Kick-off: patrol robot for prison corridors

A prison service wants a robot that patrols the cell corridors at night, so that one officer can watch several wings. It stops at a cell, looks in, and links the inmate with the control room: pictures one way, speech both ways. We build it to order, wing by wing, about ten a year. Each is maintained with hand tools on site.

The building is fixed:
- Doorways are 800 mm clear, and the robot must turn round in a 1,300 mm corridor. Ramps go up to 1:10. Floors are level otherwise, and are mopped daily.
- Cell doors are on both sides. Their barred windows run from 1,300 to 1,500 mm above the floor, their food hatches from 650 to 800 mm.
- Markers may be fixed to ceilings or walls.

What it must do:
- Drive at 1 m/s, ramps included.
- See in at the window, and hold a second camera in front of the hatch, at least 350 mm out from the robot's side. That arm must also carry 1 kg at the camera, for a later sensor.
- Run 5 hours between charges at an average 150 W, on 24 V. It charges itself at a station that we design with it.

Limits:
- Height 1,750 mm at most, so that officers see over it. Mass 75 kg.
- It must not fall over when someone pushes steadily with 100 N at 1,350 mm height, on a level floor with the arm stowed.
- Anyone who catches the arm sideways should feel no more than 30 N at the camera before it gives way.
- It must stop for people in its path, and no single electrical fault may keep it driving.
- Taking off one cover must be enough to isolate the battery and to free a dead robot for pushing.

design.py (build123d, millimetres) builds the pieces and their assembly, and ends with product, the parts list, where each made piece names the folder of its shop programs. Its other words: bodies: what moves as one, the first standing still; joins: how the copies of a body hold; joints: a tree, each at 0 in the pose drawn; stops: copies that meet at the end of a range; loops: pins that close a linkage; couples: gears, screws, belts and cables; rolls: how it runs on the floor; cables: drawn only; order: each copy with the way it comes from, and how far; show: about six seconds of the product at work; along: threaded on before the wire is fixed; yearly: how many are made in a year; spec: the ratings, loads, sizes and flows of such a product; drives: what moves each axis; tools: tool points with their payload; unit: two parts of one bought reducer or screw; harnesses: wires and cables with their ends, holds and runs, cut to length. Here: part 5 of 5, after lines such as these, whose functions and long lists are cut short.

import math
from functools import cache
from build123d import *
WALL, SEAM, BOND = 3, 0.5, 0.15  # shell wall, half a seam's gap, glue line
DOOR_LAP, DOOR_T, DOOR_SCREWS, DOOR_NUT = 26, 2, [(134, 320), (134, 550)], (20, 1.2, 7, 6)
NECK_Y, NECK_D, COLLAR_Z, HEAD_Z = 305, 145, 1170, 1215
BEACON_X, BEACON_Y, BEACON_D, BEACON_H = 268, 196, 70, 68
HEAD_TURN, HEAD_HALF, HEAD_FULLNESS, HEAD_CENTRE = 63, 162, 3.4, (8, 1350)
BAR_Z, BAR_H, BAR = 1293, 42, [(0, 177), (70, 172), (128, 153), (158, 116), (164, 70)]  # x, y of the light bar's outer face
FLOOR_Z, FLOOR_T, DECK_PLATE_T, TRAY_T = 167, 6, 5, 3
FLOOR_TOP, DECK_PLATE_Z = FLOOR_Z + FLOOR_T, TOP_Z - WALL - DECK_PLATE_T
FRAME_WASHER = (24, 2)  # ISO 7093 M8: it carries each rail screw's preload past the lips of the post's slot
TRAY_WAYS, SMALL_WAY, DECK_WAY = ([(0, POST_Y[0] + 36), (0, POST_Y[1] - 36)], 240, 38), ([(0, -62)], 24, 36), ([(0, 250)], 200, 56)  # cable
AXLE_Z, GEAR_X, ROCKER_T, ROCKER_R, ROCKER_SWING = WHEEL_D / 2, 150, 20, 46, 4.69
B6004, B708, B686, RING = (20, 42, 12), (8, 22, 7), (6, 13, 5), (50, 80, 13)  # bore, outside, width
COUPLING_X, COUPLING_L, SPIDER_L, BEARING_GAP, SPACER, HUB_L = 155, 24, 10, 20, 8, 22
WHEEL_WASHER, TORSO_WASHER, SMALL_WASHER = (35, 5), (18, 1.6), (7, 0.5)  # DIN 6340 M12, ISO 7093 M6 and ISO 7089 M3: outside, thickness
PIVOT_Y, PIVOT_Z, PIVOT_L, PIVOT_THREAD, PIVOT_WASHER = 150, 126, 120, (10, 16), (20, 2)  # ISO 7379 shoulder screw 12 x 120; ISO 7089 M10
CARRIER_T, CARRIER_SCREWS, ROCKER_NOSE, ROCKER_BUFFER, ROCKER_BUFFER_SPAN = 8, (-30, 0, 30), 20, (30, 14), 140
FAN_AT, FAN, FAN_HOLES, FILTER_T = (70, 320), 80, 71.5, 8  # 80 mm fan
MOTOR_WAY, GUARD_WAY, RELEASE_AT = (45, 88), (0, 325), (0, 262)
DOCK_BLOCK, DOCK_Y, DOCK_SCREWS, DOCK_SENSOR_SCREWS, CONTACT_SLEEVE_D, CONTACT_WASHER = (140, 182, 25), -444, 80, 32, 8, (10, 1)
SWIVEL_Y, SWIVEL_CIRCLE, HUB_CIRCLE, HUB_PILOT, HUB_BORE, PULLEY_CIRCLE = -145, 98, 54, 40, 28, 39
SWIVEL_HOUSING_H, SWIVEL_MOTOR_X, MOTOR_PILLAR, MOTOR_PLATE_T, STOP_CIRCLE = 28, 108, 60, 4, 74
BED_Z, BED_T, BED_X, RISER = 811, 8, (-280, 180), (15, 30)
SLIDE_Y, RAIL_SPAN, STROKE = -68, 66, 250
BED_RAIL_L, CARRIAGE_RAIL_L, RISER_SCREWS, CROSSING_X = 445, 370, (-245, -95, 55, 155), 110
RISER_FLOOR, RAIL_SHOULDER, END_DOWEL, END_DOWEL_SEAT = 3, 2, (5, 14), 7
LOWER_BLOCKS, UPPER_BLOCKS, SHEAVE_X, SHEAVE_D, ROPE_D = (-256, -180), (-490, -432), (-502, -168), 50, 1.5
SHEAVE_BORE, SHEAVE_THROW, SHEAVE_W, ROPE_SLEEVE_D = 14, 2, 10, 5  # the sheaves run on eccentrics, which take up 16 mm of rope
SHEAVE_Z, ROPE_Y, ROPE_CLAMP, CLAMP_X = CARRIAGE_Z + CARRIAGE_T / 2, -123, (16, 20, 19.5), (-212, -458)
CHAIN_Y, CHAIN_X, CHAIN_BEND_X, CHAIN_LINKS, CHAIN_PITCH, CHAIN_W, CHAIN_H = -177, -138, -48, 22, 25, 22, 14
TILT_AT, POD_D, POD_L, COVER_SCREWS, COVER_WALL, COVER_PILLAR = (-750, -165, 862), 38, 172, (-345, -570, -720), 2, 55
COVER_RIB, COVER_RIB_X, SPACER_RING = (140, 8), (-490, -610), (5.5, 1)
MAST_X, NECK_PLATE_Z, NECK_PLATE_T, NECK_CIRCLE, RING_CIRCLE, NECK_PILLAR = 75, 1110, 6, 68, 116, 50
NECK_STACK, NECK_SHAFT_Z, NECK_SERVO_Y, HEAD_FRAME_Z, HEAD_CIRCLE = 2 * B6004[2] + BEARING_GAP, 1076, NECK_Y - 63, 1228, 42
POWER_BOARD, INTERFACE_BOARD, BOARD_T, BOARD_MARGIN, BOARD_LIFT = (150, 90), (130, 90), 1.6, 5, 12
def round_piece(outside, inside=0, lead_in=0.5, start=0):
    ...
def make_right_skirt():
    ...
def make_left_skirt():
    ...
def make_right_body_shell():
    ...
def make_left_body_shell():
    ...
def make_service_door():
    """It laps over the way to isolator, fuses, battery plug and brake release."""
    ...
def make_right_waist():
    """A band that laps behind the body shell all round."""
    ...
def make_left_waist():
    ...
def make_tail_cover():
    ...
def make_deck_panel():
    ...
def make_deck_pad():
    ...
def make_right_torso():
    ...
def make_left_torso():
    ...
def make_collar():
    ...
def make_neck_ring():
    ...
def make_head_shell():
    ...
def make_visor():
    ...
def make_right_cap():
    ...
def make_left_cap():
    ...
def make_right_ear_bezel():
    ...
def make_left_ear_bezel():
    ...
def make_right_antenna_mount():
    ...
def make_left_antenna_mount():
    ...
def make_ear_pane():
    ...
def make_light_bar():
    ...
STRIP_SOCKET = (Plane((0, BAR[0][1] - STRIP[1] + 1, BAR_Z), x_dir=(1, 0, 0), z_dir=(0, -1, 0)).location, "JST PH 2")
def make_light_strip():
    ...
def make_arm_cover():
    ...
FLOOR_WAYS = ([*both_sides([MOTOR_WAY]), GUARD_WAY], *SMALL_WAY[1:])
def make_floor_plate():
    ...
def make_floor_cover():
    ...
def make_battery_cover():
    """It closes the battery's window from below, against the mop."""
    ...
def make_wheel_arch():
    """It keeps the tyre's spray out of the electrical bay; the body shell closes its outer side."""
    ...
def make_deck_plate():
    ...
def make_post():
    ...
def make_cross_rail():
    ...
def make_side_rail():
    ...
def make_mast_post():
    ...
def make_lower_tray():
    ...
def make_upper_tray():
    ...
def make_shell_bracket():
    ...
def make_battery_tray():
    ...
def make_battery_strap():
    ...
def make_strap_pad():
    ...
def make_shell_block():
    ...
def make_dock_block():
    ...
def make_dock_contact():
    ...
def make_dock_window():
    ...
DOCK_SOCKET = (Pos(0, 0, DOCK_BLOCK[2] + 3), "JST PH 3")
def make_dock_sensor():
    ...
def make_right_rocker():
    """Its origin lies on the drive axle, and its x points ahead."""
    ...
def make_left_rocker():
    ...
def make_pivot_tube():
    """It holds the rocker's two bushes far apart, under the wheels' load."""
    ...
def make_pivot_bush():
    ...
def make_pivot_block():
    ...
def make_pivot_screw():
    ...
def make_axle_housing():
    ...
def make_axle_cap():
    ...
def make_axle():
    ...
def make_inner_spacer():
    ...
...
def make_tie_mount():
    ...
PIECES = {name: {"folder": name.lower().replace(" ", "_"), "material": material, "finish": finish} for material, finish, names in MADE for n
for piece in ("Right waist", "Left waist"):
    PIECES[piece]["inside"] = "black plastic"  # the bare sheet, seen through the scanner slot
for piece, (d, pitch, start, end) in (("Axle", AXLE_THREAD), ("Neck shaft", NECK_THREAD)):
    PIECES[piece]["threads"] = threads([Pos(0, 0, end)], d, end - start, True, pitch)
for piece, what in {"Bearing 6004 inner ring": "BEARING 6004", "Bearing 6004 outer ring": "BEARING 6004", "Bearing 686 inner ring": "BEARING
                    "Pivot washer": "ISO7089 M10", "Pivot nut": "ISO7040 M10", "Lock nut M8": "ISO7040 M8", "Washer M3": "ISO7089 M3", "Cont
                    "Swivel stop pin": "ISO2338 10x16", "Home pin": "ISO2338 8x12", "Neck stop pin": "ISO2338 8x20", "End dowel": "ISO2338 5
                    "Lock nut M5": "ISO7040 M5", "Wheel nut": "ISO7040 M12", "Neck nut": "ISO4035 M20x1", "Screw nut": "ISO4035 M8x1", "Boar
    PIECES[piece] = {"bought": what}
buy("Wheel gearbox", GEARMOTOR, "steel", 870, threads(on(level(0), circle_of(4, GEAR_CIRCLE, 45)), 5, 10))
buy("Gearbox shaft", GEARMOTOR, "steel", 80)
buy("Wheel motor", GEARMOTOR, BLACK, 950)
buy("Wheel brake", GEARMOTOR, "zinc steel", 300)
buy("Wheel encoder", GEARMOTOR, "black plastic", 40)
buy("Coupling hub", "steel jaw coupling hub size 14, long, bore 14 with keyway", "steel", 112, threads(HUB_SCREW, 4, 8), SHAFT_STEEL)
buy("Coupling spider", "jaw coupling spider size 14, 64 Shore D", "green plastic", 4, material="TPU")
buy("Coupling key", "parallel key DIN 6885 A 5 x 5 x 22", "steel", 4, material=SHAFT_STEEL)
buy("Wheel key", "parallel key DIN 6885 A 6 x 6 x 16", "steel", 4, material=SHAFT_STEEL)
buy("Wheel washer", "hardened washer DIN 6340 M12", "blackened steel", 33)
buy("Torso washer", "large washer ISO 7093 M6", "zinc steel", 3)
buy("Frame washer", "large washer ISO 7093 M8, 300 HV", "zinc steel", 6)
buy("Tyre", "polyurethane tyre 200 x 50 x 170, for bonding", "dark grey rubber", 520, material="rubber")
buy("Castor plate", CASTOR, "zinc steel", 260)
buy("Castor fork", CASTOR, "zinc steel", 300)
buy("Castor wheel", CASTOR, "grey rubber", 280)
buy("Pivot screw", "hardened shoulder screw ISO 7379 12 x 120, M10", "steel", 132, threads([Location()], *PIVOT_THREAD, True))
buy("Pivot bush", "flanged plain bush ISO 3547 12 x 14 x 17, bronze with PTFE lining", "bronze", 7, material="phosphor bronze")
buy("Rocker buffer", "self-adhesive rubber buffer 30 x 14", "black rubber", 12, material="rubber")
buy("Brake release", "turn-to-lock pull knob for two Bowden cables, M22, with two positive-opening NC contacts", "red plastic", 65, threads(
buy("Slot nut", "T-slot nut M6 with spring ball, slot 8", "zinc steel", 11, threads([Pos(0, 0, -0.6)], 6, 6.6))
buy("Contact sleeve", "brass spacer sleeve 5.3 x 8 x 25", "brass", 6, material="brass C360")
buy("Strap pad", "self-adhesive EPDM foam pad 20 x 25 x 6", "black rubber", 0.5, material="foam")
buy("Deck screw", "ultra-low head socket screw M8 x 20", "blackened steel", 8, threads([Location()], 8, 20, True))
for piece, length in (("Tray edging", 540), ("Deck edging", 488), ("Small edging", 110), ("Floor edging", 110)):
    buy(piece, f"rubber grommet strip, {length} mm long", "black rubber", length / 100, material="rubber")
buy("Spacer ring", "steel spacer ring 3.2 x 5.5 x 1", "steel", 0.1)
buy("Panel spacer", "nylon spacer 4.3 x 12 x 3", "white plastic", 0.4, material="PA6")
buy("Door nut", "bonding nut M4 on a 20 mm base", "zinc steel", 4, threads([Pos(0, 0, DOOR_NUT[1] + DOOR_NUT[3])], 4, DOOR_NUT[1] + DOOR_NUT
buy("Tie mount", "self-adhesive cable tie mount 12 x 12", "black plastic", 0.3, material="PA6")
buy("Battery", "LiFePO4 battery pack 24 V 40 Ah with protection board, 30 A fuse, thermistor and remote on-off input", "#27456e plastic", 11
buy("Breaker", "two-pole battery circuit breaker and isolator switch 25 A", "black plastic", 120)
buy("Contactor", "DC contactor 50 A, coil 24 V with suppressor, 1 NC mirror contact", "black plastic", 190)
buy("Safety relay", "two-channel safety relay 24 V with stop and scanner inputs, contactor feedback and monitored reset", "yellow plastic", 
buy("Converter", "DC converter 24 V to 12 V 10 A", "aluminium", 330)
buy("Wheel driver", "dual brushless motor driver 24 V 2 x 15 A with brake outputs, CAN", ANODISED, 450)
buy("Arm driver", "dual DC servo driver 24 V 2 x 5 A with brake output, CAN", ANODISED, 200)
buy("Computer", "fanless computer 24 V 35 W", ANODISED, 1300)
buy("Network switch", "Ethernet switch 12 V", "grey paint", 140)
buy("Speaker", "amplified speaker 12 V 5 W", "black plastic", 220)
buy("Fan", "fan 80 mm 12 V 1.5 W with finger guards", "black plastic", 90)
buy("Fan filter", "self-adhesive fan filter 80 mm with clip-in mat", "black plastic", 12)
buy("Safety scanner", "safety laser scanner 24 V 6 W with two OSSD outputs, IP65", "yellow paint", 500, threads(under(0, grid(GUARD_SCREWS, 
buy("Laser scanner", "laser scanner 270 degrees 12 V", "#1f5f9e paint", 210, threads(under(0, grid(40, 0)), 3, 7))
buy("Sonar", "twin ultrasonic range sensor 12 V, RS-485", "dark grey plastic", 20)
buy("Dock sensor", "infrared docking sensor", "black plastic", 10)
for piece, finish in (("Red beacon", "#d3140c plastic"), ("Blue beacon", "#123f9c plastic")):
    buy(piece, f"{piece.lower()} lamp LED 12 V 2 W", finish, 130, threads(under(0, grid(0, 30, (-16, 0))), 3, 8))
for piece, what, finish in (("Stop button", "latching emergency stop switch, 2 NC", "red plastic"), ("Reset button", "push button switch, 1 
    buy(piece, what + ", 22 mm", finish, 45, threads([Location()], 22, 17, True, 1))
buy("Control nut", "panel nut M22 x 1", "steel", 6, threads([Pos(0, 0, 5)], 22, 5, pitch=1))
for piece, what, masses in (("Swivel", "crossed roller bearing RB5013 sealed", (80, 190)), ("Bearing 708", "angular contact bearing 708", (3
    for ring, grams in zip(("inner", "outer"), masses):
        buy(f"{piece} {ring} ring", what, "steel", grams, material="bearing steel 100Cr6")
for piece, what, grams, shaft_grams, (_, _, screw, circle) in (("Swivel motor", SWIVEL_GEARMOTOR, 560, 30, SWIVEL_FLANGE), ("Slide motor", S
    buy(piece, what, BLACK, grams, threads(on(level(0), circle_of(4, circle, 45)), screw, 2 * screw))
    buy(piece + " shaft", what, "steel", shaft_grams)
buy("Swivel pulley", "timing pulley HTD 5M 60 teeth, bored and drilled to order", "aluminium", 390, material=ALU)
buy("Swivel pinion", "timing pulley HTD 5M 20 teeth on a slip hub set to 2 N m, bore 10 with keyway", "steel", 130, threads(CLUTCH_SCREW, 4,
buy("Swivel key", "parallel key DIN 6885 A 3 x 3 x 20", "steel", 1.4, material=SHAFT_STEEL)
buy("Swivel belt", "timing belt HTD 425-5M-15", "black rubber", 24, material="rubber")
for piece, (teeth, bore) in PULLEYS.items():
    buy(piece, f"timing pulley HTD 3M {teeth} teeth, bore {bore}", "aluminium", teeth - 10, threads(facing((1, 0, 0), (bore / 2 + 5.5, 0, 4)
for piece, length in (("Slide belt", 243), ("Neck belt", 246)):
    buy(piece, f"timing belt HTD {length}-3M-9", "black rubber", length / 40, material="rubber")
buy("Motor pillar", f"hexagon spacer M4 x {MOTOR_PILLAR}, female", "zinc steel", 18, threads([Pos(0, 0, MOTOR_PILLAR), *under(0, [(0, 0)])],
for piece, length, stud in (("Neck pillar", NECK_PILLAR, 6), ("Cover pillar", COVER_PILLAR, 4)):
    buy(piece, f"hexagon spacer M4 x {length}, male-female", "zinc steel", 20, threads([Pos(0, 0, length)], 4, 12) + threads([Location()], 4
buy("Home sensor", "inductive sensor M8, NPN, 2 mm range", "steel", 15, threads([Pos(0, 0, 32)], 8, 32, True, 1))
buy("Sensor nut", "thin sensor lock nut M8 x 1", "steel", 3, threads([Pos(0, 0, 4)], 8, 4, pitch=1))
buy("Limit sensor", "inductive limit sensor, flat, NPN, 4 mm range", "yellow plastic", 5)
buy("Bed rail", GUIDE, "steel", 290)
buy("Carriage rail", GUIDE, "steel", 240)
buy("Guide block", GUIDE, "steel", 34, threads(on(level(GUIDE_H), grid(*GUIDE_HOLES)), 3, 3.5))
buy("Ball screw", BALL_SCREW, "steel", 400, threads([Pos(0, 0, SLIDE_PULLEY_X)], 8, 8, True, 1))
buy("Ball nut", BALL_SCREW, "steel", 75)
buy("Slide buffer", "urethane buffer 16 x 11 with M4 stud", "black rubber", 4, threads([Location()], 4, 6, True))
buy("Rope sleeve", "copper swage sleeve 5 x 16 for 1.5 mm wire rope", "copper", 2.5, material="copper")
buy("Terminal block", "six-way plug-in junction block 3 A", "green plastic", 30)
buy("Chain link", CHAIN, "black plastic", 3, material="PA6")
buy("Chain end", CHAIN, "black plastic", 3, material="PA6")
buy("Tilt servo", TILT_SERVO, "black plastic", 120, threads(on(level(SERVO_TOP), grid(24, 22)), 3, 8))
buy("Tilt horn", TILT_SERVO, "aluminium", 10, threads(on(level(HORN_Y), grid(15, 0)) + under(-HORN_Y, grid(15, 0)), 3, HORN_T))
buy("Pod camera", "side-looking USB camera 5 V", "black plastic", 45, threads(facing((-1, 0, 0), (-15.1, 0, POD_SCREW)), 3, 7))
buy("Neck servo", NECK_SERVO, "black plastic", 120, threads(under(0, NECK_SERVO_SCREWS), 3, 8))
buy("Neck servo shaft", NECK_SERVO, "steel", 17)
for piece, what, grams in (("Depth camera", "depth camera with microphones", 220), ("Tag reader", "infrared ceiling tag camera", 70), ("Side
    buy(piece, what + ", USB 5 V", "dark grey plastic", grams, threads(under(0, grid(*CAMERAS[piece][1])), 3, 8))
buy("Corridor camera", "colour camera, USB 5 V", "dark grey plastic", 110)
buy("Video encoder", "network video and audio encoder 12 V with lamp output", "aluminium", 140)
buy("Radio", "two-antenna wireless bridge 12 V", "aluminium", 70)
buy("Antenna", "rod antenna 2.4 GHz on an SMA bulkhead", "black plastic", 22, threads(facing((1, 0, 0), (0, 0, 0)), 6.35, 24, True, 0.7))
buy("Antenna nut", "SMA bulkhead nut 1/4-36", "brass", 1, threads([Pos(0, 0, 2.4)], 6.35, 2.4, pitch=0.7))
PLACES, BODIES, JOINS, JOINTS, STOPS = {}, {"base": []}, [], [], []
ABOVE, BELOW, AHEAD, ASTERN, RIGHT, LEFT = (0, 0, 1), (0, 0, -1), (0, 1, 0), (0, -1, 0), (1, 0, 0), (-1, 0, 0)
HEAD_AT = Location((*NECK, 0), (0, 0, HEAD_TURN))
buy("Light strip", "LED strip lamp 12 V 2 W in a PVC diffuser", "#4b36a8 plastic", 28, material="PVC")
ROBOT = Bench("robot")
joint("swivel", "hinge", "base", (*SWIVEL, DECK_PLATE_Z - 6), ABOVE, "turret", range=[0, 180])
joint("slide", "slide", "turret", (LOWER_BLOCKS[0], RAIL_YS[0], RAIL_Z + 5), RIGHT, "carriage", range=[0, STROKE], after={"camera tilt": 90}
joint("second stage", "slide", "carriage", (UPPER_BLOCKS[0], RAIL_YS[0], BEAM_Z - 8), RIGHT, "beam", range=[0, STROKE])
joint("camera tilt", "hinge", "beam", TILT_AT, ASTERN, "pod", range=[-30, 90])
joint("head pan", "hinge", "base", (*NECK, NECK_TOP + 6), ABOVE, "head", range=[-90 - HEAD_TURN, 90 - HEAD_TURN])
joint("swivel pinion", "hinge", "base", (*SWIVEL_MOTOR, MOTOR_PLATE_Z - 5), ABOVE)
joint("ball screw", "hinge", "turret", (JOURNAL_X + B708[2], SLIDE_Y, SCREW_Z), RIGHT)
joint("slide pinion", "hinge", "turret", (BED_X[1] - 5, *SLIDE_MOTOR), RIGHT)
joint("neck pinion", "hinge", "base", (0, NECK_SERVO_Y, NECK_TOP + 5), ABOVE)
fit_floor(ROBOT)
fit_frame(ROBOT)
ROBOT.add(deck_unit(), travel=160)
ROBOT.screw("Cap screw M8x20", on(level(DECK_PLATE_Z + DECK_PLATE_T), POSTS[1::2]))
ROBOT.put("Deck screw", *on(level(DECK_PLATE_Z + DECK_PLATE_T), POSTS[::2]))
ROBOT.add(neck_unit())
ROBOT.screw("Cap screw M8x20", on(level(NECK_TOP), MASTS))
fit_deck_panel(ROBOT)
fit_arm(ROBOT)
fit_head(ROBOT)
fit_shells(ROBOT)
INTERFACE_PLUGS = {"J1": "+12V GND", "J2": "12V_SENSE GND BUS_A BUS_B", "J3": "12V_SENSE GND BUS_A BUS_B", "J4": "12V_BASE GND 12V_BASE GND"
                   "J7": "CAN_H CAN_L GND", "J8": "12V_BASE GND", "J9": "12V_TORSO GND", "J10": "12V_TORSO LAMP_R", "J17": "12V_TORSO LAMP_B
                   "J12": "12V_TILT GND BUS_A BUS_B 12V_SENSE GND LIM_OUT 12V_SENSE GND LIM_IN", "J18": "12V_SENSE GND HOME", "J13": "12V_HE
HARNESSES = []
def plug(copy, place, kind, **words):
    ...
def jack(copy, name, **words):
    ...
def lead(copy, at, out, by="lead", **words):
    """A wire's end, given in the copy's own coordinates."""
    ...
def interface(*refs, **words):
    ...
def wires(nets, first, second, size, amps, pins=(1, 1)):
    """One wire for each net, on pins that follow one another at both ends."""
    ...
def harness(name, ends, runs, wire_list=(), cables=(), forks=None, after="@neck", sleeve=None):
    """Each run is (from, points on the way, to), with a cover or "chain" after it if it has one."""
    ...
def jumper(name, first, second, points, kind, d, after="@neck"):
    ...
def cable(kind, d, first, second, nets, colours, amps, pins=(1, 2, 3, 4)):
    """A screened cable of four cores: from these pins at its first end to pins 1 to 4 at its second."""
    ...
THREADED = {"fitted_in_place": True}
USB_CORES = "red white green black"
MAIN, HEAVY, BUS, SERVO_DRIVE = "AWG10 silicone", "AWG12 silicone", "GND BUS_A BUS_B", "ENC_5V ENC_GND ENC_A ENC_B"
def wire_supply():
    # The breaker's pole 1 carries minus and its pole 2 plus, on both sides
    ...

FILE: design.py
def wire_base():
    ends = {**interface("J2", "J3", "J4", "J5"), "dock sensor": plug("Dock sensor-1", *DOCK_SOCKET)}
    runs = [*((ref, (x, 195, 660), "floor upper tie") for ref, x in (("J2", 9), ("J3", -28), ("J4", -18), ("J5", -8))), ("floor upper tie", "floor lower tie", "braid"), ("dock sensor", (-50, -390, 225), (-115, -400, 190), "left rear")]
    wire_list = wires(INTERFACE_PLUGS["J5"], "J5", "dock sensor", "AWG26", 0.02)
    for k, (side, name, ref) in enumerate(((1, "right", "J2"), (-1, "left", "J3"))):
        at = lambda x, y, z: (side * x, y, z)
        motor = {part: lead(f"Wheel {part}-{k + 1}", (r + GLAND[1], 0, z), RIGHT) for part, (r, z) in MOTOR_LEADS.items()}
        harness(f"{name.title()} wheel", {**motor, "phases": jack("Wheel driver-1", name), "sense": jack("Wheel driver-1", name + "_sense")},
                [("motor", at(62, 95, 108), f"{name} motor tie"), ("brake", at(40, 82, 102), f"{name} motor tie"), ("encoder", at(22, 80, 102), f"{name} motor tie"),
                 (f"{name} motor tie", at(40, 150, 270), f"{name} wheel tie", "braid"), (f"{name} wheel tie", at(32, 192, 505), "phases"), (f"{name} wheel tie", at(50, 192, 500), "sense")],
                wires("U V W", "phases", "motor", "AWG16 silicone", 6.5) + wires(SERVO_DRIVE + " HALL_U HALL_V HALL_W", "sense", "encoder", "AWG26", 0.1) + wires("BRAKE BRAKE_GND", "sense", "brake", "AWG24", 0.4, (9, 1)))
        sonars = [f"{name} sonar {n + 1}" for n in range(4)]
        ends.update({sonar: plug(f"Sonar-{4 * k + n + 1}", *SONAR_SOCKET) for n, sonar in enumerate(sonars)})
        ends[f"{name} fan"] = lead(f"Fan-{k + 1}", at(25, -FAN / 2, 12), ASTERN)
        runs += [("floor lower tie", at(30, 235, 355), at(120, 255, 335), f"{name} post"), (f"{name} post", at(132, 315, 205), f"{name} fore"),
                 (f"{name} post", at(128, 248, 230), at(100, 248, 192), f"{name} fan"), (f"{name} fore", f"{name} middle"), (f"{name} fore", at(200, 300, 205), sonars[2]),
                 (f"{name} fore", at(115, 370, 215), sonars[3]), (f"{name} middle", f"{name} axle"), (f"{name} axle", f"{name} aft"), (f"{name} aft", at(190, -250, 205), sonars[1]),
                 (f"{name} aft", f"{name} rear"), (f"{name} rear", at(128, -385, 215), sonars[0])]
        wire_list += wires("12V_BASE GND", "J4", f"{name} fan", "AWG26", 0.13, (1 + 2 * k, 1))
        for first, second in zip([ref, *sonars[::-1]], sonars[::-1]):
            wire_list += wires("12V_SENSE " + BUS, first, second, "AWG28 PTFE", 0.1)
    harness("Floor", ends, runs, wire_list, sleeve="braid")
    harness("CAN", {**interface("J7"), "wheels": jack("Wheel driver-1", "can"), "arm": jack("Arm driver-1", "can")},
            [("J7", (35, 200, 655), "CAN tie", "twisted"), ("CAN tie", (10, 190, 545), (-45, 125, 515), "wheels", "twisted"), ("wheels", (-40, 80, 500), (-45, -40, 495), "arm", "twisted")],
            wires(INTERFACE_PLUGS["J7"], "J7", "wheels", "AWG26", 0.05) + wires(INTERFACE_PLUGS["J7"], "wheels", "arm", "AWG26", 0.05))
    harness("Scanner", {"scanner": plug("Laser scanner-1", *SCANNER_SOCKET), **interface("J6"), "serial": jack("Computer-2", "header")},
            [("scanner", "tray tail"), ("tray tail", (-45, -175, 465), "scanner tie", "braid"), ("scanner tie", (-80, -135, 695), "serial"), ("scanner tie", (-55, -125, 640), "tray top"), ("tray top", (-52, 0, 640), (-40, 70, 655), "J6")],
            wires(INTERFACE_PLUGS["J6"], "J6", "scanner", "AWG24", 0.35) + wires("SCAN_RX SCAN_TX SCAN_GND", "serial", "scanner", "AWG26", 0.02, (1, 3)))
    harness("Guard", {"scanner": lead("Safety scanner-1", GUARD_LEAD, AHEAD), "relay": jack("Safety relay-1", "guard", exit=list(LEFT))},
            [("scanner", (0, 328, 150), (0, 322, 200), (40, 285, 290), (65, 230, 355), "guard tie"), ("guard tie", (72, 212, 465), (92, 160, 470), "guard lane"),
             ("guard lane", (92, -20, 450), (100, -72, 488), (140, -91, 499), "relay")],
            cables=[cable("4x0.25 screened cable", 4.8, "relay", "scanner", "GUARD_24V GUARD_GND OSSD_1 OSSD_2", "brown blue black white", 0.25)])
    harness("Switch supply", {**interface("J8"), "switch": jack("Network switch-1", "power")}, [("J8", (-20, 62, 668), "switch")], wires(INTERFACE_PLUGS["J8"], "J8", "switch", "AWG24", 0.25))
    harness("Serial link", {**interface("J14"), "usb": jack("Computer-2", "usb")}, [("J14", (-60, 70, 690), (-115, -50, 730), "usb")],
            cables=[cable("screened USB cable", 3.5, "J14", "usb", INTERFACE_PLUGS["J14"], USB_CORES, 0.02)])
    jumper("Vision network", jack("Computer-1", "lan"), jack("Network switch-1", "b"), [(110, -72, 728), (68, -40, 758), (26, -8, 720)], "Cat6 slim", 3.8)
    jumper("Navigation network", jack("Computer-2", "lan"), jack("Network switch-1", "a"), [(-138, -78, 750), (-50, -25, 735)], "Cat6 slim", 3.8)

def wire_torso():
    later = {"after": "@left torso"}
    controls = {name: plug(copy, *CONTROL_SOCKET, **later) for name, copy in (("right stop", "Stop button-1"), ("left stop", "Stop button-2"), ("reset", "Reset button-1"), ("key", "Key switch-1"))}
    harness("Stop", {"relay": jack("Safety relay-1", "inputs"), **interface("J15"), "pack": plug("Battery-1", *BATTERY_SWITCH), "release": plug("Brake release-1", *RELEASE_SOCKET), **controls},
            [("relay", (150, -125, 525), (112, -110, 460), "stop rear"), ("stop rear", "stop front", "braid"), ("stop front", (104, 205, 470), "stop tie", "braid"), ("stop tie", (90, 190, 680), (55, 115, 665), "J15"),
             ("stop tie", (70, 250, 780), (48, 285, 880), "right mast", "braid"), ("right mast", (52, 325, 978), (80, 340, 968), "right stop"), ("right mast", (20, 320, 985), (-75, 338, 965), "left stop", "braid"),
             ("right mast", (48, 325, 965), (70, 338, 915), "reset"), ("right mast", (20, 315, 970), (-70, 338, 915), "key"), ("stop tie", (90, 226, 490), "key tie"), ("key tie", (75, 170, 310), "pack"),
             ("key tie", (84, 230, 290), (62, 254, 200), "release", "braid")],
            wires(INTERFACE_PLUGS["J15"], "J15", "relay", "AWG24", 0.02, (1, 7))
            + wires("RESET_OUT RESET_IN", "relay", "reset", "AWG24", 0.05, (5, 1)) + wires("PACK_ON PACK_RETURN", "pack", "key", "AWG24", 0.02)
            + [w for net, pin in (("CH1", 1), ("CH2", 3)) for w in wires(net + "_OUT", "relay", "right stop", "AWG24", 0.05, (pin, pin))
               + wires(net + "_RELEASE", "right stop", "release", "AWG24", 0.05, (pin + 1, pin))
               + wires(net + "_LINK", "release", "left stop", "AWG24", 0.05, (pin + 1, pin)) + wires(net + "_IN", "left stop", "relay", "AWG24", 0.05, (pin + 1, pin + 1))])
    for side, name, ref, tie, points in ((1, "Red", "J10", "right deck", [(75, 222, 812), (60, 232, 780), (55, 170, 700)]), (-1, "Blue", "J17", "left deck", [(-60, 225, 812), (-35, 232, 780), (25, 160, 705)])):
        loop = [(side * x, y, z) for x, y, z in ((165, 222, 830), (165, 240, 890), (125, 230, 905), (125, 205, 850), (180, BEACON_Y, 822))]  # slack to unplug it with the torso half drawn off
        harness(name + " beacon", {"lamp": plug(name + " beacon-1", *BEACON_SOCKET, **later), **interface(ref)}, [(tie, *loop, "lamp"), (tie, *points, ref)],
                wires(INTERFACE_PLUGS[ref], ref, "lamp", "AWG24", 0.17))
    harness("Speaker", {"speaker": jack("Speaker-1", "in"), **interface("J9"), "audio": jack("Computer-1", "audio")},
            [("audio", (170, -70, 740), "deck rear", "twisted"), ("deck rear", (20, -10, 785), "deck middle", "twisted"), ("deck middle", "deck spine", "twisted"),
             ("J9", (20, 140, 720), "deck spine"), ("deck spine", (5, 245, 800), (3, 295, 915), "speaker", "braid")],
            wires(INTERFACE_PLUGS["J9"], "J9", "speaker", "AWG24", 0.4) + wires("AUDIO AUDIO_GND", "audio", "speaker", "AWG26", 0.02, (1, 3)))
    harness("Neck", {"servo": plug("Neck servo-1", *NECK_SOCKET), **interface("J11")},
            [("J11", (20, 195, 690), (-60, 250, 795), "left mast back"), ("left mast back", (-55, 250, 1080), (-42, 242, 1125), "servo")], wires(INTERFACE_PLUGS["J11"], "J11", "servo", "AWG24", 1.4), sleeve="braid")


def wire_arm():
    harness("Swivel", {"driver": jack("Arm driver-1", "swivel"), "motor": plug("Swivel motor-1", *SWIVEL_SOCKET)}, [("driver", (38, -135, 520), "swivel tie"), ("swivel tie", (55, -152, 645), "motor")],
            wires("SWIVEL_A SWIVEL_B", "driver", "motor", "AWG22", 1) + wires(SERVO_DRIVE, "driver", "motor", "AWG26", 0.05, (3, 3)) + wires("BRAKE BRAKE_GND", "driver", "motor", "AWG22", 0.2, (7, 7)))
    harness("Home", {"home": lead("Home sensor-1", (0, 0, 32), ABOVE), **interface("J18")}, [("home", (36, -120, 665), "home tie"), ("home tie", (58, 30, 640), (50, 75, 660), "J18")],
            wires(INTERFACE_PLUGS["J18"], "J18", "home", "AWG26", 0.02))
    # The arm lifts off with its loom: the three plugs in the base pass the hub's bore one by one
    sensors = {name: plug(f"Limit sensor-{k}", *LIMIT_SOCKET) for k, name in enumerate(("limit out", "limit in"), 1)}
    ends = {"driver": jack("Arm driver-1", "slide"), **interface("J12"), "usb": jack("Computer-1", "header"), **sensors,
            "motor": plug("Terminal block-1", *TERMINAL_IN, **THREADED), "servo": plug("Tilt servo-1", *TILT_SOCKET), "camera": plug("Pod camera-1", *POD_SOCKET, after="Pod camera-1")}
    runs = [("driver", (0, -60, 560), (0, -60, 610), "under swivel", "braid"), ("J12", (45, 65, 655), (40, -45, 645), "under swivel", "braid"), ("usb", (165, -55, 715), (50, -45, 680), "under swivel"),
            ("under swivel", (0, SWIVEL_Y, 660), (0, SWIVEL_Y, 800), (-18, SWIVEL_Y, 830), "over swivel", "braid"),
            ("over swivel", (-88, -128, 825), "back lane", "braid"), ("back lane", "motor lane", "braid"), ("motor lane", (63, -116, 824), "limit in"),
            ("motor lane", (90, -127, 825), (CROSSING_X, -108, 828), (CROSSING_X, -28, 828), (95, -17, 830), "riser side", "braid"), ("riser side", "motor", "braid"),
            ("over swivel", "bed lane", "braid"), ("bed lane", (-215, -138, 824), (-251, -126, 823), "limit out", "braid"), ("bed lane", (-160, -143, 826), (-177, -160, 826), (-162, -176, 826), "chain start", "braid"), ("chain start", "chain finish", "chain"),
            ("chain finish", (-392, -150, 922), (-405, -105, 918), "beam root"), ("beam root", "beam tip", "braid"), ("beam tip", (-674, -105, 912), (-690, -150, 908), "servo"),
            ("beam tip", (-680, -100, 912), (-700, -172, 916), "servo side"), ("servo side", (-754, -195, 862), (-750, -194, 830), (-750, -180, 817), (-750, -165, 795), "camera")]
    fine = "AWG28 flex"
    harness("Arm", ends, runs,
            wires("SLIDE_A SLIDE_B", "driver", "motor", "AWG22 flex", 1.7) + wires(SERVO_DRIVE, "driver", "motor", fine, 0.05, (3, 3)) + wires("12V_TILT " + BUS, "J12", "servo", "AWG24 flex", 1.4)
            + wires("12V_SENSE GND LIM_OUT", "J12", "limit out", fine, 0.02, (5, 1)) + wires("12V_SENSE GND LIM_IN", "J12", "limit in", fine, 0.02, (8, 1)),
            [cable("screened USB robot cable", 3, "usb", "camera", "POD_5V POD_DM POD_DP POD_GND", USB_CORES, 0.2)], after="Button screw M3x6-2")
    harness("Slide motor", {"block": plug("Terminal block-1", *TERMINAL_OUT), "motor": plug("Slide motor-1", *SLIDE_SOCKET)}, [("block", (2, -3, 886), "motor")],
            wires("SLIDE_A SLIDE_B", "block", "motor", "AWG22 flex", 1.7) + wires(SERVO_DRIVE, "block", "motor", fine, 0.05, (3, 3)), after="Button screw M3x6-2")


def wire_head():
    here = lambda *points: [(HEAD_AT * Pos(*p)).position for p in points]
    inside = "Depth camera-1"
    harness("Head", {**interface("J13", after="@neck"), "switch": jack("Network switch-1", "c", after="@neck"), "radio": jack("Radio-1", "power"),
                     "network": jack("Radio-1", "base"), "encoder": jack("Video encoder-1", "power")},
            [("J13", (25, 195, 680), "head fork"), ("switch", (15, 55, 720), (-15, 190, 722), "head fork"), ("head fork", (-35, 275, 850), "left mast"),
             ("left mast", (-15, NECK_Y, 1020), (0, NECK_Y, 1075), (0, NECK_Y, 1228), *here((0, -4, 1295)), "head tie"),
             ("head tie", *here((15, 0, 1362), (28, 18, 1315)), "radio"), ("head tie", *here((12, -2, 1372), (36, 30, 1345), (32, 26, 1282)), "network"), ("head tie", *here((22, 5, 1366), (46, 40, 1320)), "encoder")],
            wires(INTERFACE_PLUGS["J13"], "J13", "radio", "AWG26 flex", 0.4) + wires(INTERFACE_PLUGS["J13"], "J13", "encoder", "AWG26 flex", 0.9),
            [cable("two-pair screened Ethernet robot cable", 3.8, "switch", "network", "ETH_TXP ETH_TXN ETH_RXP ETH_RXN", "yellow orange white blue", 0.02, (1, 2, 3, 6))],  # 100BASE-TX on RJ45
            forks={"head fork": ((-20, 245, 770), ABOVE)}, after=inside)
    harness("Video network", {"radio": jack("Radio-1", "lan"), "encoder": jack("Video encoder-1", "lan")}, [("radio", *here((-32, 25, 1285)), "encoder", "twisted")],
            wires("VID_TXP VID_TXN VID_RXP VID_RXN", "radio", "encoder", "AWG28", 0.02), after=inside)
    for copy, name, points in (("Depth camera-1", "depth", []), ("Corridor camera-1", "corridor", [(42, 55, 1410), (36, 12, 1412), (12, 4, 1392), (0, 35, 1345)]),
                               ("Tag reader-1", "tag", [(-4, -2, 1392), (-28, 12, 1360), (-28, 62, 1305)]), ("Side camera-1", "right", []), ("Side camera-2", "left", [])):
        outlet = CORRIDOR_LEAD if name == "corridor" else CAMERAS[copy[:-2]][3]
        harness(f"{name.title()} camera", {"camera": lead(copy, *outlet), "encoder": jack("Video encoder-1", name)}, [("camera", *here(*points), "encoder", "twisted")],
                wires("CAM_5V CAM_GND CAM_DM CAM_DP", "encoder", "camera", "AWG28", 0.3), after=inside)
    # Its slack is drawn out through visor and bar to plug the strip in, and lets the visor come right off
    harness("Light", {"strip": plug("Light strip-1", *STRIP_SOCKET), "encoder": jack("Video encoder-1", "lamp")},
            [("strip", *here((0, 132, BAR_Z), (-40, 115, 1295), (-68, 92, 1312), (-40, 84, 1330), (-5, 82, 1305)), "encoder")],
            wires("LIGHT LIGHT_GND", "encoder", "strip", "AWG26", 0.17), after=inside)
    for k, (side, name) in enumerate(((1, "Right"), (-1, "Left")), 1):
        jumper(f"{name} antenna", lead(f"Antenna-{k}", (-24, 0, 0), LEFT), lead("Radio-1", (-side * 42, -14, 7), (-side, 0, 0), "SMA"),
               here((side * 108, -55, 1418), (side * 108, -18, 1370), (side * 100, -15, 1285)), "coax RG178", 1.8, "@left ear")


for part_of_wiring in (wire_supply, wire_base, wire_torso, wire_arm, wire_head):
    part_of_wiring()


def copies(piece, shape):
    return [place * shape for place in PLACES[piece]]


if __name__ == "__main__":
    assembly = Compound(children=[
        *copies("Floor plate", make_floor_plate()),  # Floor plate
        *copies("Tie mount", make_tie_mount()),  # Tie mount
        *copies("Shell bracket", make_shell_bracket()),  # Shell bracket
        *copies("Lock nut M5", nut(5, 8, 6.2)),  # Lock nut M5
        *copies("Sonar", make_sonar()),  # Sonar
        *copies("Gearbox shaft", make_gearbox_shaft()),  # Gearbox shaft
        *copies("Wheel gearbox", make_wheel_gearbox()),  # Wheel gearbox
        *copies("Wheel motor", make_wheel_motor()),  # Wheel motor
        *copies("Wheel brake", make_wheel_brake()),  # Wheel brake
        *copies("Wheel encoder", make_wheel_encoder()),  # Wheel encoder
        *copies("Coupling key", make_coupling_key()),  # Coupling key
        *copies("Coupling hub", make_coupling_hub()),  # Coupling hub
        *copies("Coupling spider", make_coupling_spider()),  # Coupling spider
        *copies("Axle", make_axle()),  # Axle
        *copies("Bearing 6004 inner ring", inner_ring(B6004)),  # Bearing 6004 inner ring
        *copies("Bearing 6004 outer ring", outer_ring(B6004)),  # Bearing 6004 outer ring
        *copies("Inner spacer", make_inner_spacer()),  # Inner spacer
        *copies("Outer spacer", make_outer_spacer()),  # Outer spacer
        *copies("Axle housing", make_axle_housing()),  # Axle housing
        *copies("Axle cap", make_axle_cap()),  # Axle cap
        *copies("Wheel", make_wheel()),  # Wheel
        *copies("Tyre", make_tyre()),  # Tyre
        *copies("Right rocker", make_right_rocker()),  # Right rocker
        *copies("Left rocker", make_left_rocker()),  # Left rocker
        *copies("Hub spacer", make_hub_spacer()),  # Hub spacer
        *copies("Wheel key", make_wheel_key()),  # Wheel key
        *copies("Wheel washer", round_piece([WHEEL_WASHER], 13, 0)),  # Wheel washer
        *copies("Wheel nut", nut(12, 18, 14.4)),  # Wheel nut
        *copies("Pivot tube", make_pivot_tube()),  # Pivot tube
        *copies("Pivot bush", make_pivot_bush()),  # Pivot bush
        *copies("Pivot block", make_pivot_block()),  # Pivot block
        *copies("Pivot screw", make_pivot_screw()),  # Pivot screw
        *copies("Pivot washer", round_piece([PIVOT_WASHER], 10.5, 0)),  # Pivot washer
        *copies("Pivot nut", nut(10, 16, 11.4)),  # Pivot nut
        *copies("Rocker buffer", round_piece([ROCKER_BUFFER])),  # Rocker buffer
        *copies("Wheel arch", make_wheel_arch()),  # Wheel arch
        *copies("Castor carrier", make_castor_carrier()),  # Castor carrier
        *copies("Castor plate", make_castor_plate()),  # Castor plate
        *copies("Castor fork", make_castor_fork()),  # Castor fork
        *copies("Castor wheel", make_castor_wheel()),  # Castor wheel
        *copies("Castor spacer", make_castor_spacer()),  # Castor spacer
        *copies("Lock nut M8", nut(8, 13, 9.2)),  # Lock nut M8
        *copies("Floor cover", make_floor_cover()),  # Floor cover
        *copies("Battery cover", make_battery_cover()),  # Battery cover
        *copies("Floor edging", edging(FLOOR_WAYS, FLOOR_T)),  # Floor edging
        *copies("Safety scanner", make_safety_scanner()),  # Safety scanner
        *copies("Brake release", make_brake_release()),  # Brake release
        *copies("Dock block", make_dock_block()),  # Dock block
        *copies("Dock contact", make_dock_contact()),  # Dock contact
        *copies("Contact sleeve", round_piece([(CONTACT_SLEEVE_D, DOCK_BLOCK[2])], 5.3, 0)),  # Contact sleeve
        *copies("Contact washer", round_piece([CONTACT_WASHER], 5.3, 0)),  # Contact washer
        *copies("Dock window", make_dock_window()),  # Dock window
        *copies("Dock sensor", make_dock_sensor()),  # Dock sensor
        *copies("Fan", make_fan()),  # Fan
        *copies("Fan filter", make_fan_filter()),  # Fan filter
        *copies("Battery tray", make_battery_tray()),  # Battery tray
        *copies("Battery", make_battery()),  # Battery
        *copies("Strap pad", make_strap_pad()),  # Strap pad
        *copies("Battery strap", make_battery_strap()),  # Battery strap
        *copies("Post", make_post()),  # Post
        *copies("Side rail", make_side_rail()),  # Side rail
        *copies("Cross rail", make_cross_rail()),  # Cross rail
        *copies("Frame washer", round_piece([FRAME_WASHER], 8.4, 0)),  # Frame washer
        *copies("Slot nut", make_slot_nut()),  # Slot nut
        *copies("Lower tray", make_lower_tray()),  # Lower tray
        *copies("Board standoff", round_piece([(4.2, BOARD_LIFT)], 3, 0)),  # Board standoff
        *copies("Clinch nut", round_piece([(5.4, 0.9), (7.9, 2)], 4, 0, -0.9)),  # Clinch nut
        *copies("Tray edging", edging(TRAY_WAYS, TRAY_T)),  # Tray edging
        *copies("Power board", make_power_board()),  # Power board
        *copies("Wheel driver", cased_unit("Wheel driver")),  # Wheel driver
        *copies("Arm driver", cased_unit("Arm driver")),  # Arm driver
        *copies("Contactor", cased_unit("Contactor")),  # Contactor
        *copies("Safety relay", cased_unit("Safety relay")),  # Safety relay
        *copies("Breaker", cased_unit("Breaker")),  # Breaker
        *copies("Converter", cased_unit("Converter")),  # Converter
        *copies("Laser scanner", make_laser_scanner()),  # Laser scanner
        *copies("Upper tray", make_upper_tray()),  # Upper tray
        *copies("Interface board", make_interface_board()),  # Interface board
        *copies("Computer", cased_unit("Computer", fins=13)),  # Computer
        *copies("Network switch", cased_unit("Network switch")),  # Network switch
        *copies("Small edging", edging(SMALL_WAY, TRAY_T)),  # Small edging
        *copies("Swivel housing", make_swivel_housing()),  # Swivel housing
        *copies("Swivel stop pin", dowel(*STOP_PIN)),  # Swivel stop pin
        *copies("Swivel inner ring", inner_ring(RING)),  # Swivel inner ring
        *copies("Swivel outer ring", outer_ring(RING)),  # Swivel outer ring
        *copies("Deck plate", make_deck_plate()),  # Deck plate
        *copies("Deck edging", edging(DECK_WAY, DECK_PLATE_T)),  # Deck edging
        *copies("Swivel hub", make_swivel_hub()),  # Swivel hub
        *copies("Swivel pulley", make_swivel_pulley()),  # Swivel pulley
        *copies("Home pin", dowel(*HOME_PIN)),  # Home pin
        *copies("Motor pillar", pillar(MOTOR_PILLAR)),  # Motor pillar
        *copies("Swivel motor plate", make_swivel_motor_plate()),  # Swivel motor plate
        *copies("Swivel motor", make_swivel_motor()),  # Swivel motor
        *copies("Swivel motor shaft", make_swivel_motor_shaft()),  # Swivel motor shaft
        *copies("Swivel key", parallel_key(SWIVEL_KEY)),  # Swivel key
        *copies("Swivel pinion", make_swivel_pinion()),  # Swivel pinion
        *copies("Home sensor", make_home_sensor()),  # Home sensor
        *copies("Sensor nut", nut(8, 13, 4)),  # Sensor nut
        *copies("Swivel belt", belt(*SWIVEL_TEETH, SWIVEL_MOTOR_X, *SWIVEL_BELT)),  # Swivel belt
        *copies("Speaker", cased_unit("Speaker")),  # Speaker
        *copies("Mast post", make_mast_post()),  # Mast post
        *copies("Deck screw", make_deck_screw()),  # Deck screw
        *copies("Neck housing", make_neck_housing()),  # Neck housing
        *copies("Neck plate", make_neck_plate()),  # Neck plate
        *copies("Neck shaft", make_neck_shaft()),  # Neck shaft
        *copies("Neck stop pin", dowel(*NECK_PIN)),  # Neck stop pin
        *copies("Neck pulley", pulley(*PULLEYS["Neck pulley"])),  # Neck pulley
        *copies("Neck nut", nut(20, 30, 10)),  # Neck nut
        *copies("Neck servo", make_neck_servo()),  # Neck servo
        *copies("Neck servo shaft", flatted_shaft(8, 15, SPACER + 20)),  # Neck servo shaft
        *copies("Servo pulley", pulley(*PULLEYS["Servo pulley"])),  # Servo pulley
        *copies("Neck belt", belt(40, 40, NECK_Y - NECK_SERVO_Y)),  # Neck belt
        *copies("Neck pillar", pillar(NECK_PILLAR, 6)),  # Neck pillar
        *copies("Panel spacer", round_piece([(12, WALL)], 4.3, 0)),  # Panel spacer
        *copies("Deck panel", make_deck_panel()),  # Deck panel
        *copies("Deck pad", make_deck_pad()),  # Deck pad
        *copies("Collar", make_collar()),  # Collar
        *copies("Neck ring", make_neck_ring()),  # Neck ring
        *copies("Bed", make_bed()),  # Bed
        *copies("Riser", make_riser()),  # Riser
        *copies("Bed rail", guide_rail(BED_RAIL_L)),  # Bed rail
        *copies("Slide buffer", make_slide_buffer()),  # Slide buffer
        *copies("Limit sensor", make_limit_sensor()),  # Limit sensor
        *copies("Terminal block", make_terminal_block()),  # Terminal block
        *copies("End dowel", dowel(*END_DOWEL)),  # End dowel
        *copies("Washer M3", round_piece([SMALL_WASHER], 3.2, 0)),  # Washer M3
        *copies("Guide block", make_guide_block()),  # Guide block
        *copies("End plate", make_end_plate()),  # End plate
        *copies("Bearing 708 inner ring", inner_ring(B708)),  # Bearing 708 inner ring
        *copies("Bearing 708 outer ring", outer_ring(B708)),  # Bearing 708 outer ring
        *copies("Screw cap", make_screw_cap()),  # Screw cap
        *copies("Ball screw", make_ball_screw()),  # Ball screw
        *copies("Ball nut", make_ball_nut()),  # Ball nut
        *copies("Screw nut", nut(8, 13, 4)),  # Screw nut
        *copies("Nut block", make_nut_block()),  # Nut block
        *copies("Slide motor", make_slide_motor()),  # Slide motor
        *copies("Slide motor shaft", flatted_shaft(6, 15, SLIDE_PULLEY_X + 20 - BED_X[1])),  # Slide motor shaft
        *copies("Screw pulley", pulley(*PULLEYS["Screw pulley"])),  # Screw pulley
        *copies("Motor pulley", pulley(*PULLEYS["Motor pulley"])),  # Motor pulley
        *copies("Slide belt", belt(32, 32, math.hypot(*MOTOR_OFFSET))),  # Slide belt
        *copies("Motor steady", make_motor_steady()),  # Motor steady
        *copies("Nose plate", make_nose_plate()),  # Nose plate
        *copies("Bearing 686 inner ring", inner_ring(B686)),  # Bearing 686 inner ring
        *copies("Bearing 686 outer ring", outer_ring(B686)),  # Bearing 686 outer ring
        *copies("Rope clamp", make_rope_clamp()),  # Rope clamp
        *copies("Carriage", make_carriage()),  # Carriage
        *copies("Sheave", make_sheave()),  # Sheave
        *copies("Sheave eccentric", make_sheave_eccentric()),  # Sheave eccentric
        *copies("Rope sleeve", round_piece([(ROPE_SLEEVE_D, ROPE_CLAMP[0])], ROPE_D, 0.3)),  # Rope sleeve
        *copies("Beam stop", make_beam_stop()),  # Beam stop
        *copies("Carriage rail", guide_rail(CARRIAGE_RAIL_L)),  # Carriage rail
        *copies("Beam", make_beam()),  # Beam
        *copies("Outrigger", make_outrigger()),  # Outrigger
        *copies("Camera pod", make_camera_pod()),  # Camera pod
        *copies("Pod camera", make_pod_camera()),  # Pod camera
        *copies("Tilt servo", make_tilt_servo()),  # Tilt servo
        *copies("Tilt horn", make_tilt_horn()),  # Tilt horn
        *copies("Spacer ring", round_piece([SPACER_RING], 3.2, 0)),  # Spacer ring
        *copies("Cover pillar", pillar(COVER_PILLAR, 4)),  # Cover pillar
        *copies("Chain end", make_chain_end()),  # Chain end
        *copies("Chain link", make_chain_link()),  # Chain link
        *copies("Arm cover", make_arm_cover()),  # Arm cover
        *copies("Cover rib", make_cover_rib()),  # Cover rib
        *copies("Head frame", make_head_frame()),  # Head frame
        *copies("Radio", make_radio()),  # Radio
        *copies("Video encoder", cased_unit("Video encoder")),  # Video encoder
        *copies("Tag reader", camera("Tag reader")),  # Tag reader
        *copies("Corridor camera", make_corridor_camera()),  # Corridor camera
        *copies("Side camera", camera("Side camera")),  # Side camera
        *copies("Depth camera", camera("Depth camera")),  # Depth camera
        *copies("Head shell", make_head_shell()),  # Head shell
        *copies("Right cap", make_right_cap()),  # Right cap
        *copies("Right ear bezel", make_right_ear_bezel()),  # Right ear bezel
        *copies("Right antenna mount", make_right_antenna_mount()),  # Right antenna mount
        *copies("Ear pane", make_ear_pane()),  # Ear pane
        *copies("Antenna", make_antenna()),  # Antenna
        *copies("Antenna nut", nut(6.35, 9, 2.4)),  # Antenna nut
        *copies("Left cap", make_left_cap()),  # Left cap
        *copies("Left ear bezel", make_left_ear_bezel()),  # Left ear bezel
        *copies("Left antenna mount", make_left_antenna_mount()),  # Left antenna mount
        *copies("Visor", make_visor()),  # Visor
        *copies("Light bar", make_light_bar()),  # Light bar
        *copies("Light strip", make_light_strip()),  # Light strip
        *copies("Right body shell", make_right_body_shell()),  # Right body shell
        *copies("Right waist", make_right_waist()),  # Right waist
        *copies("Shell block", make_shell_block()),  # Shell block
        *copies("Right skirt", make_right_skirt()),  # Right skirt
        *copies("Left body shell", make_left_body_shell()),  # Left body shell
        *copies("Left waist", make_left_waist()),  # Left waist
        *copies("Left skirt", make_left_skirt()),  # Left skirt
        *copies("Tail cover", make_tail_cover()),  # Tail cover
        *copies("Service door", make_service_door()),  # Service door
        *copies("Door nut", round_piece([DOOR_NUT[:2], DOOR_NUT[2:]], 4, 0)),  # Door nut
        *copies("Right torso", make_right_torso()),  # Right torso
        *copies("Red beacon", make_beacon()),  # Red beacon
        *copies("Reset button", make_reset_button()),  # Reset button
        *copies("Control nut", nut(22, 27, 5)),  # Control nut
        *copies("Stop button", make_stop_button()),  # Stop button
        *copies("Torso washer", round_piece([TORSO_WASHER], 6.4, 0)),  # Torso washer
        *copies("Left torso", make_left_torso()),  # Left torso
        *copies("Blue beacon", make_beacon()),  # Blue beacon
        *copies("Key switch", make_key_switch()),  # Key switch
        *copies("Button screw M3x12", make_screw("Button screw M3x12")),  # Button screw M3x12
        *copies("Button screw M3x6", make_screw("Button screw M3x6")),  # Button screw M3x6
        *copies("Button screw M3x8", make_screw("Button screw M3x8")),  # Button screw M3x8
        *copies("Button screw M4x10", make_screw("Button screw M4x10")),  # Button screw M4x10
        *copies("Button screw M4x6", make_screw("Button screw M4x6")),  # Button screw M4x6
        *copies("Button screw M4x8", make_screw("Button screw M4x8")),  # Button screw M4x8
        *copies("Button screw M5x25", make_screw("Button screw M5x25")),  # Button screw M5x25
        *copies("Button screw M8x12", make_screw("Button screw M8x12")),  # Button screw M8x12
        *copies("Button screw M8x45", make_screw("Button screw M8x45")),  # Button screw M8x45
        *copies("Button screw M8x65", make_screw("Button screw M8x65")),  # Button screw M8x65
        *copies("Cap screw M3x10", make_screw("Cap screw M3x10")),  # Cap screw M3x10
        *copies("Cap screw M3x12", make_screw("Cap screw M3x12")),  # Cap screw M3x12
        *copies("Cap screw M3x20", make_screw("Cap screw M3x20")),  # Cap screw M3x20
        *copies("Cap screw M3x8", make_screw("Cap screw M3x8")),  # Cap screw M3x8
        *copies("Cap screw M4x12", make_screw("Cap screw M4x12")),  # Cap screw M4x12
        *copies("Cap screw M4x16", make_screw("Cap screw M4x16")),  # Cap screw M4x16
        *copies("Cap screw M4x25", make_screw("Cap screw M4x25")),  # Cap screw M4x25
        *copies("Cap screw M4x30", make_screw("Cap screw M4x30")),  # Cap screw M4x30
        *copies("Cap screw M4x45", make_screw("Cap screw M4x45")),  # Cap screw M4x45
        *copies("Cap screw M5x12", make_screw("Cap screw M5x12")),  # Cap screw M5x12
        *copies("Cap screw M5x20", make_screw("Cap screw M5x20")),  # Cap screw M5x20
        *copies("Cap screw M5x22", make_screw("Cap screw M5x22")),  # Cap screw M5x22
        *copies("Cap screw M5x35", make_screw("Cap screw M5x35")),  # Cap screw M5x35
        *copies("Cap screw M6x10", make_screw("Cap screw M6x10")),  # Cap screw M6x10
        *copies("Cap screw M6x14", make_screw("Cap screw M6x14")),  # Cap screw M6x14
        *copies("Cap screw M6x20", make_screw("Cap screw M6x20")),  # Cap screw M6x20
        *copies("Cap screw M8x20", make_screw("Cap screw M8x20")),  # Cap screw M8x20
        *copies("Countersunk screw M3x12", make_screw("Countersunk screw M3x12")),  # Countersunk screw M3x12
        *copies("Countersunk screw M3x16", make_screw("Countersunk screw M3x16")),  # Countersunk screw M3x16
        *copies("Countersunk screw M3x8", make_screw("Countersunk screw M3x8")),  # Countersunk screw M3x8
        *copies("Countersunk screw M4x10", make_screw("Countersunk screw M4x10")),  # Countersunk screw M4x10
        *copies("Countersunk screw M4x12", make_screw("Countersunk screw M4x12")),  # Countersunk screw M4x12
        *copies("Countersunk screw M5x16", make_screw("Countersunk screw M5x16")),  # Countersunk screw M5x16
        *copies("Countersunk screw M6x20", make_screw("Countersunk screw M6x20")),  # Countersunk screw M6x20
        *copies("Set screw M4x6", make_screw("Set screw M4x6")),  # Set screw M4x6
        *copies("Tapping screw 3.5x13", make_screw("Tapping screw 3.5x13")),  # Tapping screw 3.5x13
        *copies("Tapping screw 3.5x25", make_screw("Tapping screw 3.5x25")),  # Tapping screw 3.5x25
    ])

ROPE = [[body, [x, ROPE_Y, SHEAVE_Z + z * SHEAVE_D / 2], list(way)] for body, x, z, way in (
    ("turret", CLAMP_X[0], -1, RIGHT), ("carriage", SHEAVE_X[1], -1, RIGHT), ("carriage", SHEAVE_X[1] + SHEAVE_D / 2, 0, ABOVE), ("carriage", SHEAVE_X[1], 1, LEFT), ("beam", CLAMP_X[1], 1, LEFT),
    ("carriage", SHEAVE_X[0], 1, LEFT), ("carriage", SHEAVE_X[0] - SHEAVE_D / 2, 0, BELOW), ("carriage", SHEAVE_X[0], -1, RIGHT), ("turret", CLAMP_X[0], -1, RIGHT))]

# Bowden cables from the release knob to both wheel brakes
RELEASE_CABLES = [{"d": 5, "finish": "black plastic", "through": [
    [name + " rocker", [side * (GEAR_X + MOTOR_LEADS["brake"][1]), RELEASE_L, AXLE_Z - RELEASE_R], list(AHEAD)], ["base", [side * 8, RELEASE_AT[1] - 65, 72], list(AHEAD)],
    ["base", [side * 3, RELEASE_AT[1], FLOOR_TOP - 30], list(ABOVE)]]} for side, name in ((1, "right"), (-1, "left"))]

PITCHES = STROKE // CHAIN_PITCH


def slide_to(pitches):
    links = {f"link {k + 1}": (LINK_BENDS[k - pitches] if k >= pitches else 0) - bend for k, bend in enumerate(LINK_BENDS) if not 4 <= k - pitches <= 6}
    return {"move": {"slide": pitches * CHAIN_PITCH, **links}, "seconds": 0.15, "steady": True}


product = {
    "name": "Prison corridor patrol robot",
    "yearly": 10,

    "pieces": PIECES,
    "bodies": BODIES,
    "joins": JOINS,
    "joints": JOINTS,
    "stops": STOPS,
    "loops": [{"between": [f"link {len(LINKS) - 2}", "beam"], "at": [LINKS[-1][0], CHAIN_Y, LINKS[-1][1]], "axis": ASTERN}],
    "couples": [
        {"follows": "swivel pinion", "drive": "swivel", "between": ["Swivel pinion-1", "Swivel pulley-1"], "belt": "Swivel belt-1"},
        {"follows": "neck pinion", "drive": "head pan", "between": ["Servo pulley-1", "Neck pulley-1"], "belt": "Neck belt-1"},
        {"follows": "ball screw", "drive": "slide", "ratio": -360 / 5, "between": ["Ball screw-1", "Ball nut-1"], "unit": True},
        {"follows": "slide pinion", "drive": "ball screw", "between": ["Motor pulley-1", "Screw pulley-1"], "belt": "Slide belt-1"},
        {"follows": "second stage", "drive": "slide", "ratio": 1, "cable": True},  # one rope, clamped to bed and beam, drawn as its two halves
    ],
    "cables": [{"d": ROPE_D, "finish": "steel", "through": ROPE[:5]}, {"d": ROPE_D, "finish": "steel", "through": ROPE[4:]}, *RELEASE_CABLES],
    "rolls": {"along": AHEAD, "wheels": [["right wheel", "Tyre-1"], ["left wheel", "Tyre-2"],
                                         *([f"{name} castor wheel", f"Castor wheel-{k}"] for k, name in enumerate(("front right", "front left", "rear right", "rear left"), 1))]},
    "drives": [
        {"joint": "right wheel", "by": ["Wheel gearbox-1", "Gearbox shaft-1"], "rated": 10, "peak": 20, "speed": 720, "brake": True},
        {"joint": "left wheel", "by": ["Wheel gearbox-2", "Gearbox shaft-2"], "rated": 10, "peak": 20, "speed": 720, "brake": True},
        # 0.064 N m through 300:1 at 68% gives 13, but the slip hub yields at 6; the controller finds the home pin again after a knock
        {"joint": "swivel", "by": ["Swivel motor-1", "Swivel motor shaft-1"], "rated": 5, "peak": 6, "speed": 30, "brake": True},
        {"joint": "slide", "by": ["Slide motor-1", "Slide motor shaft-1"], "rated": 100, "peak": 170, "speed": 100},  # what the motor can give at the carriage; the controller caps its current at 60 N, and the tip has half the force and twice the speed
        {"joint": "camera tilt", "by": ["Tilt servo-1", "Tilt horn-1"], "rated": 2, "peak": 2.5, "speed": 60},  # both servos are limited to 1.75 A
        {"joint": "head pan", "by": ["Neck servo-1", "Neck servo shaft-1"], "rated": 2, "peak": 2.5, "speed": 60},
    ],
    "tools": [{"on": "Camera pod-1", "at": [TILT_AT[0], TILT_AT[1], TILT_AT[2] - POD_L + POD_CAMERA_L], "payload_kg": 1}],
    "harnesses": HARNESSES,
    "order": ROBOT.steps,
    "show": [
        {"move": {"camera tilt": 90, "head pan": -HEAD_TURN}, "seconds": 1},
        *[slide_to(k + 1) for k in range(PITCHES)],
        {"move": {"roll": 700}, "seconds": 1.5},
        {"move": {"swivel": 180, "head pan": -80 - HEAD_TURN}, "seconds": 2},
        *[slide_to(k) for k in reversed(range(PITCHES))],
        {"move": {"camera tilt": -20}, "seconds": 1},
    ],
    "spec": {"grams": 75000, "volts": 24, "watts": 150, "run_hours": 5},
}
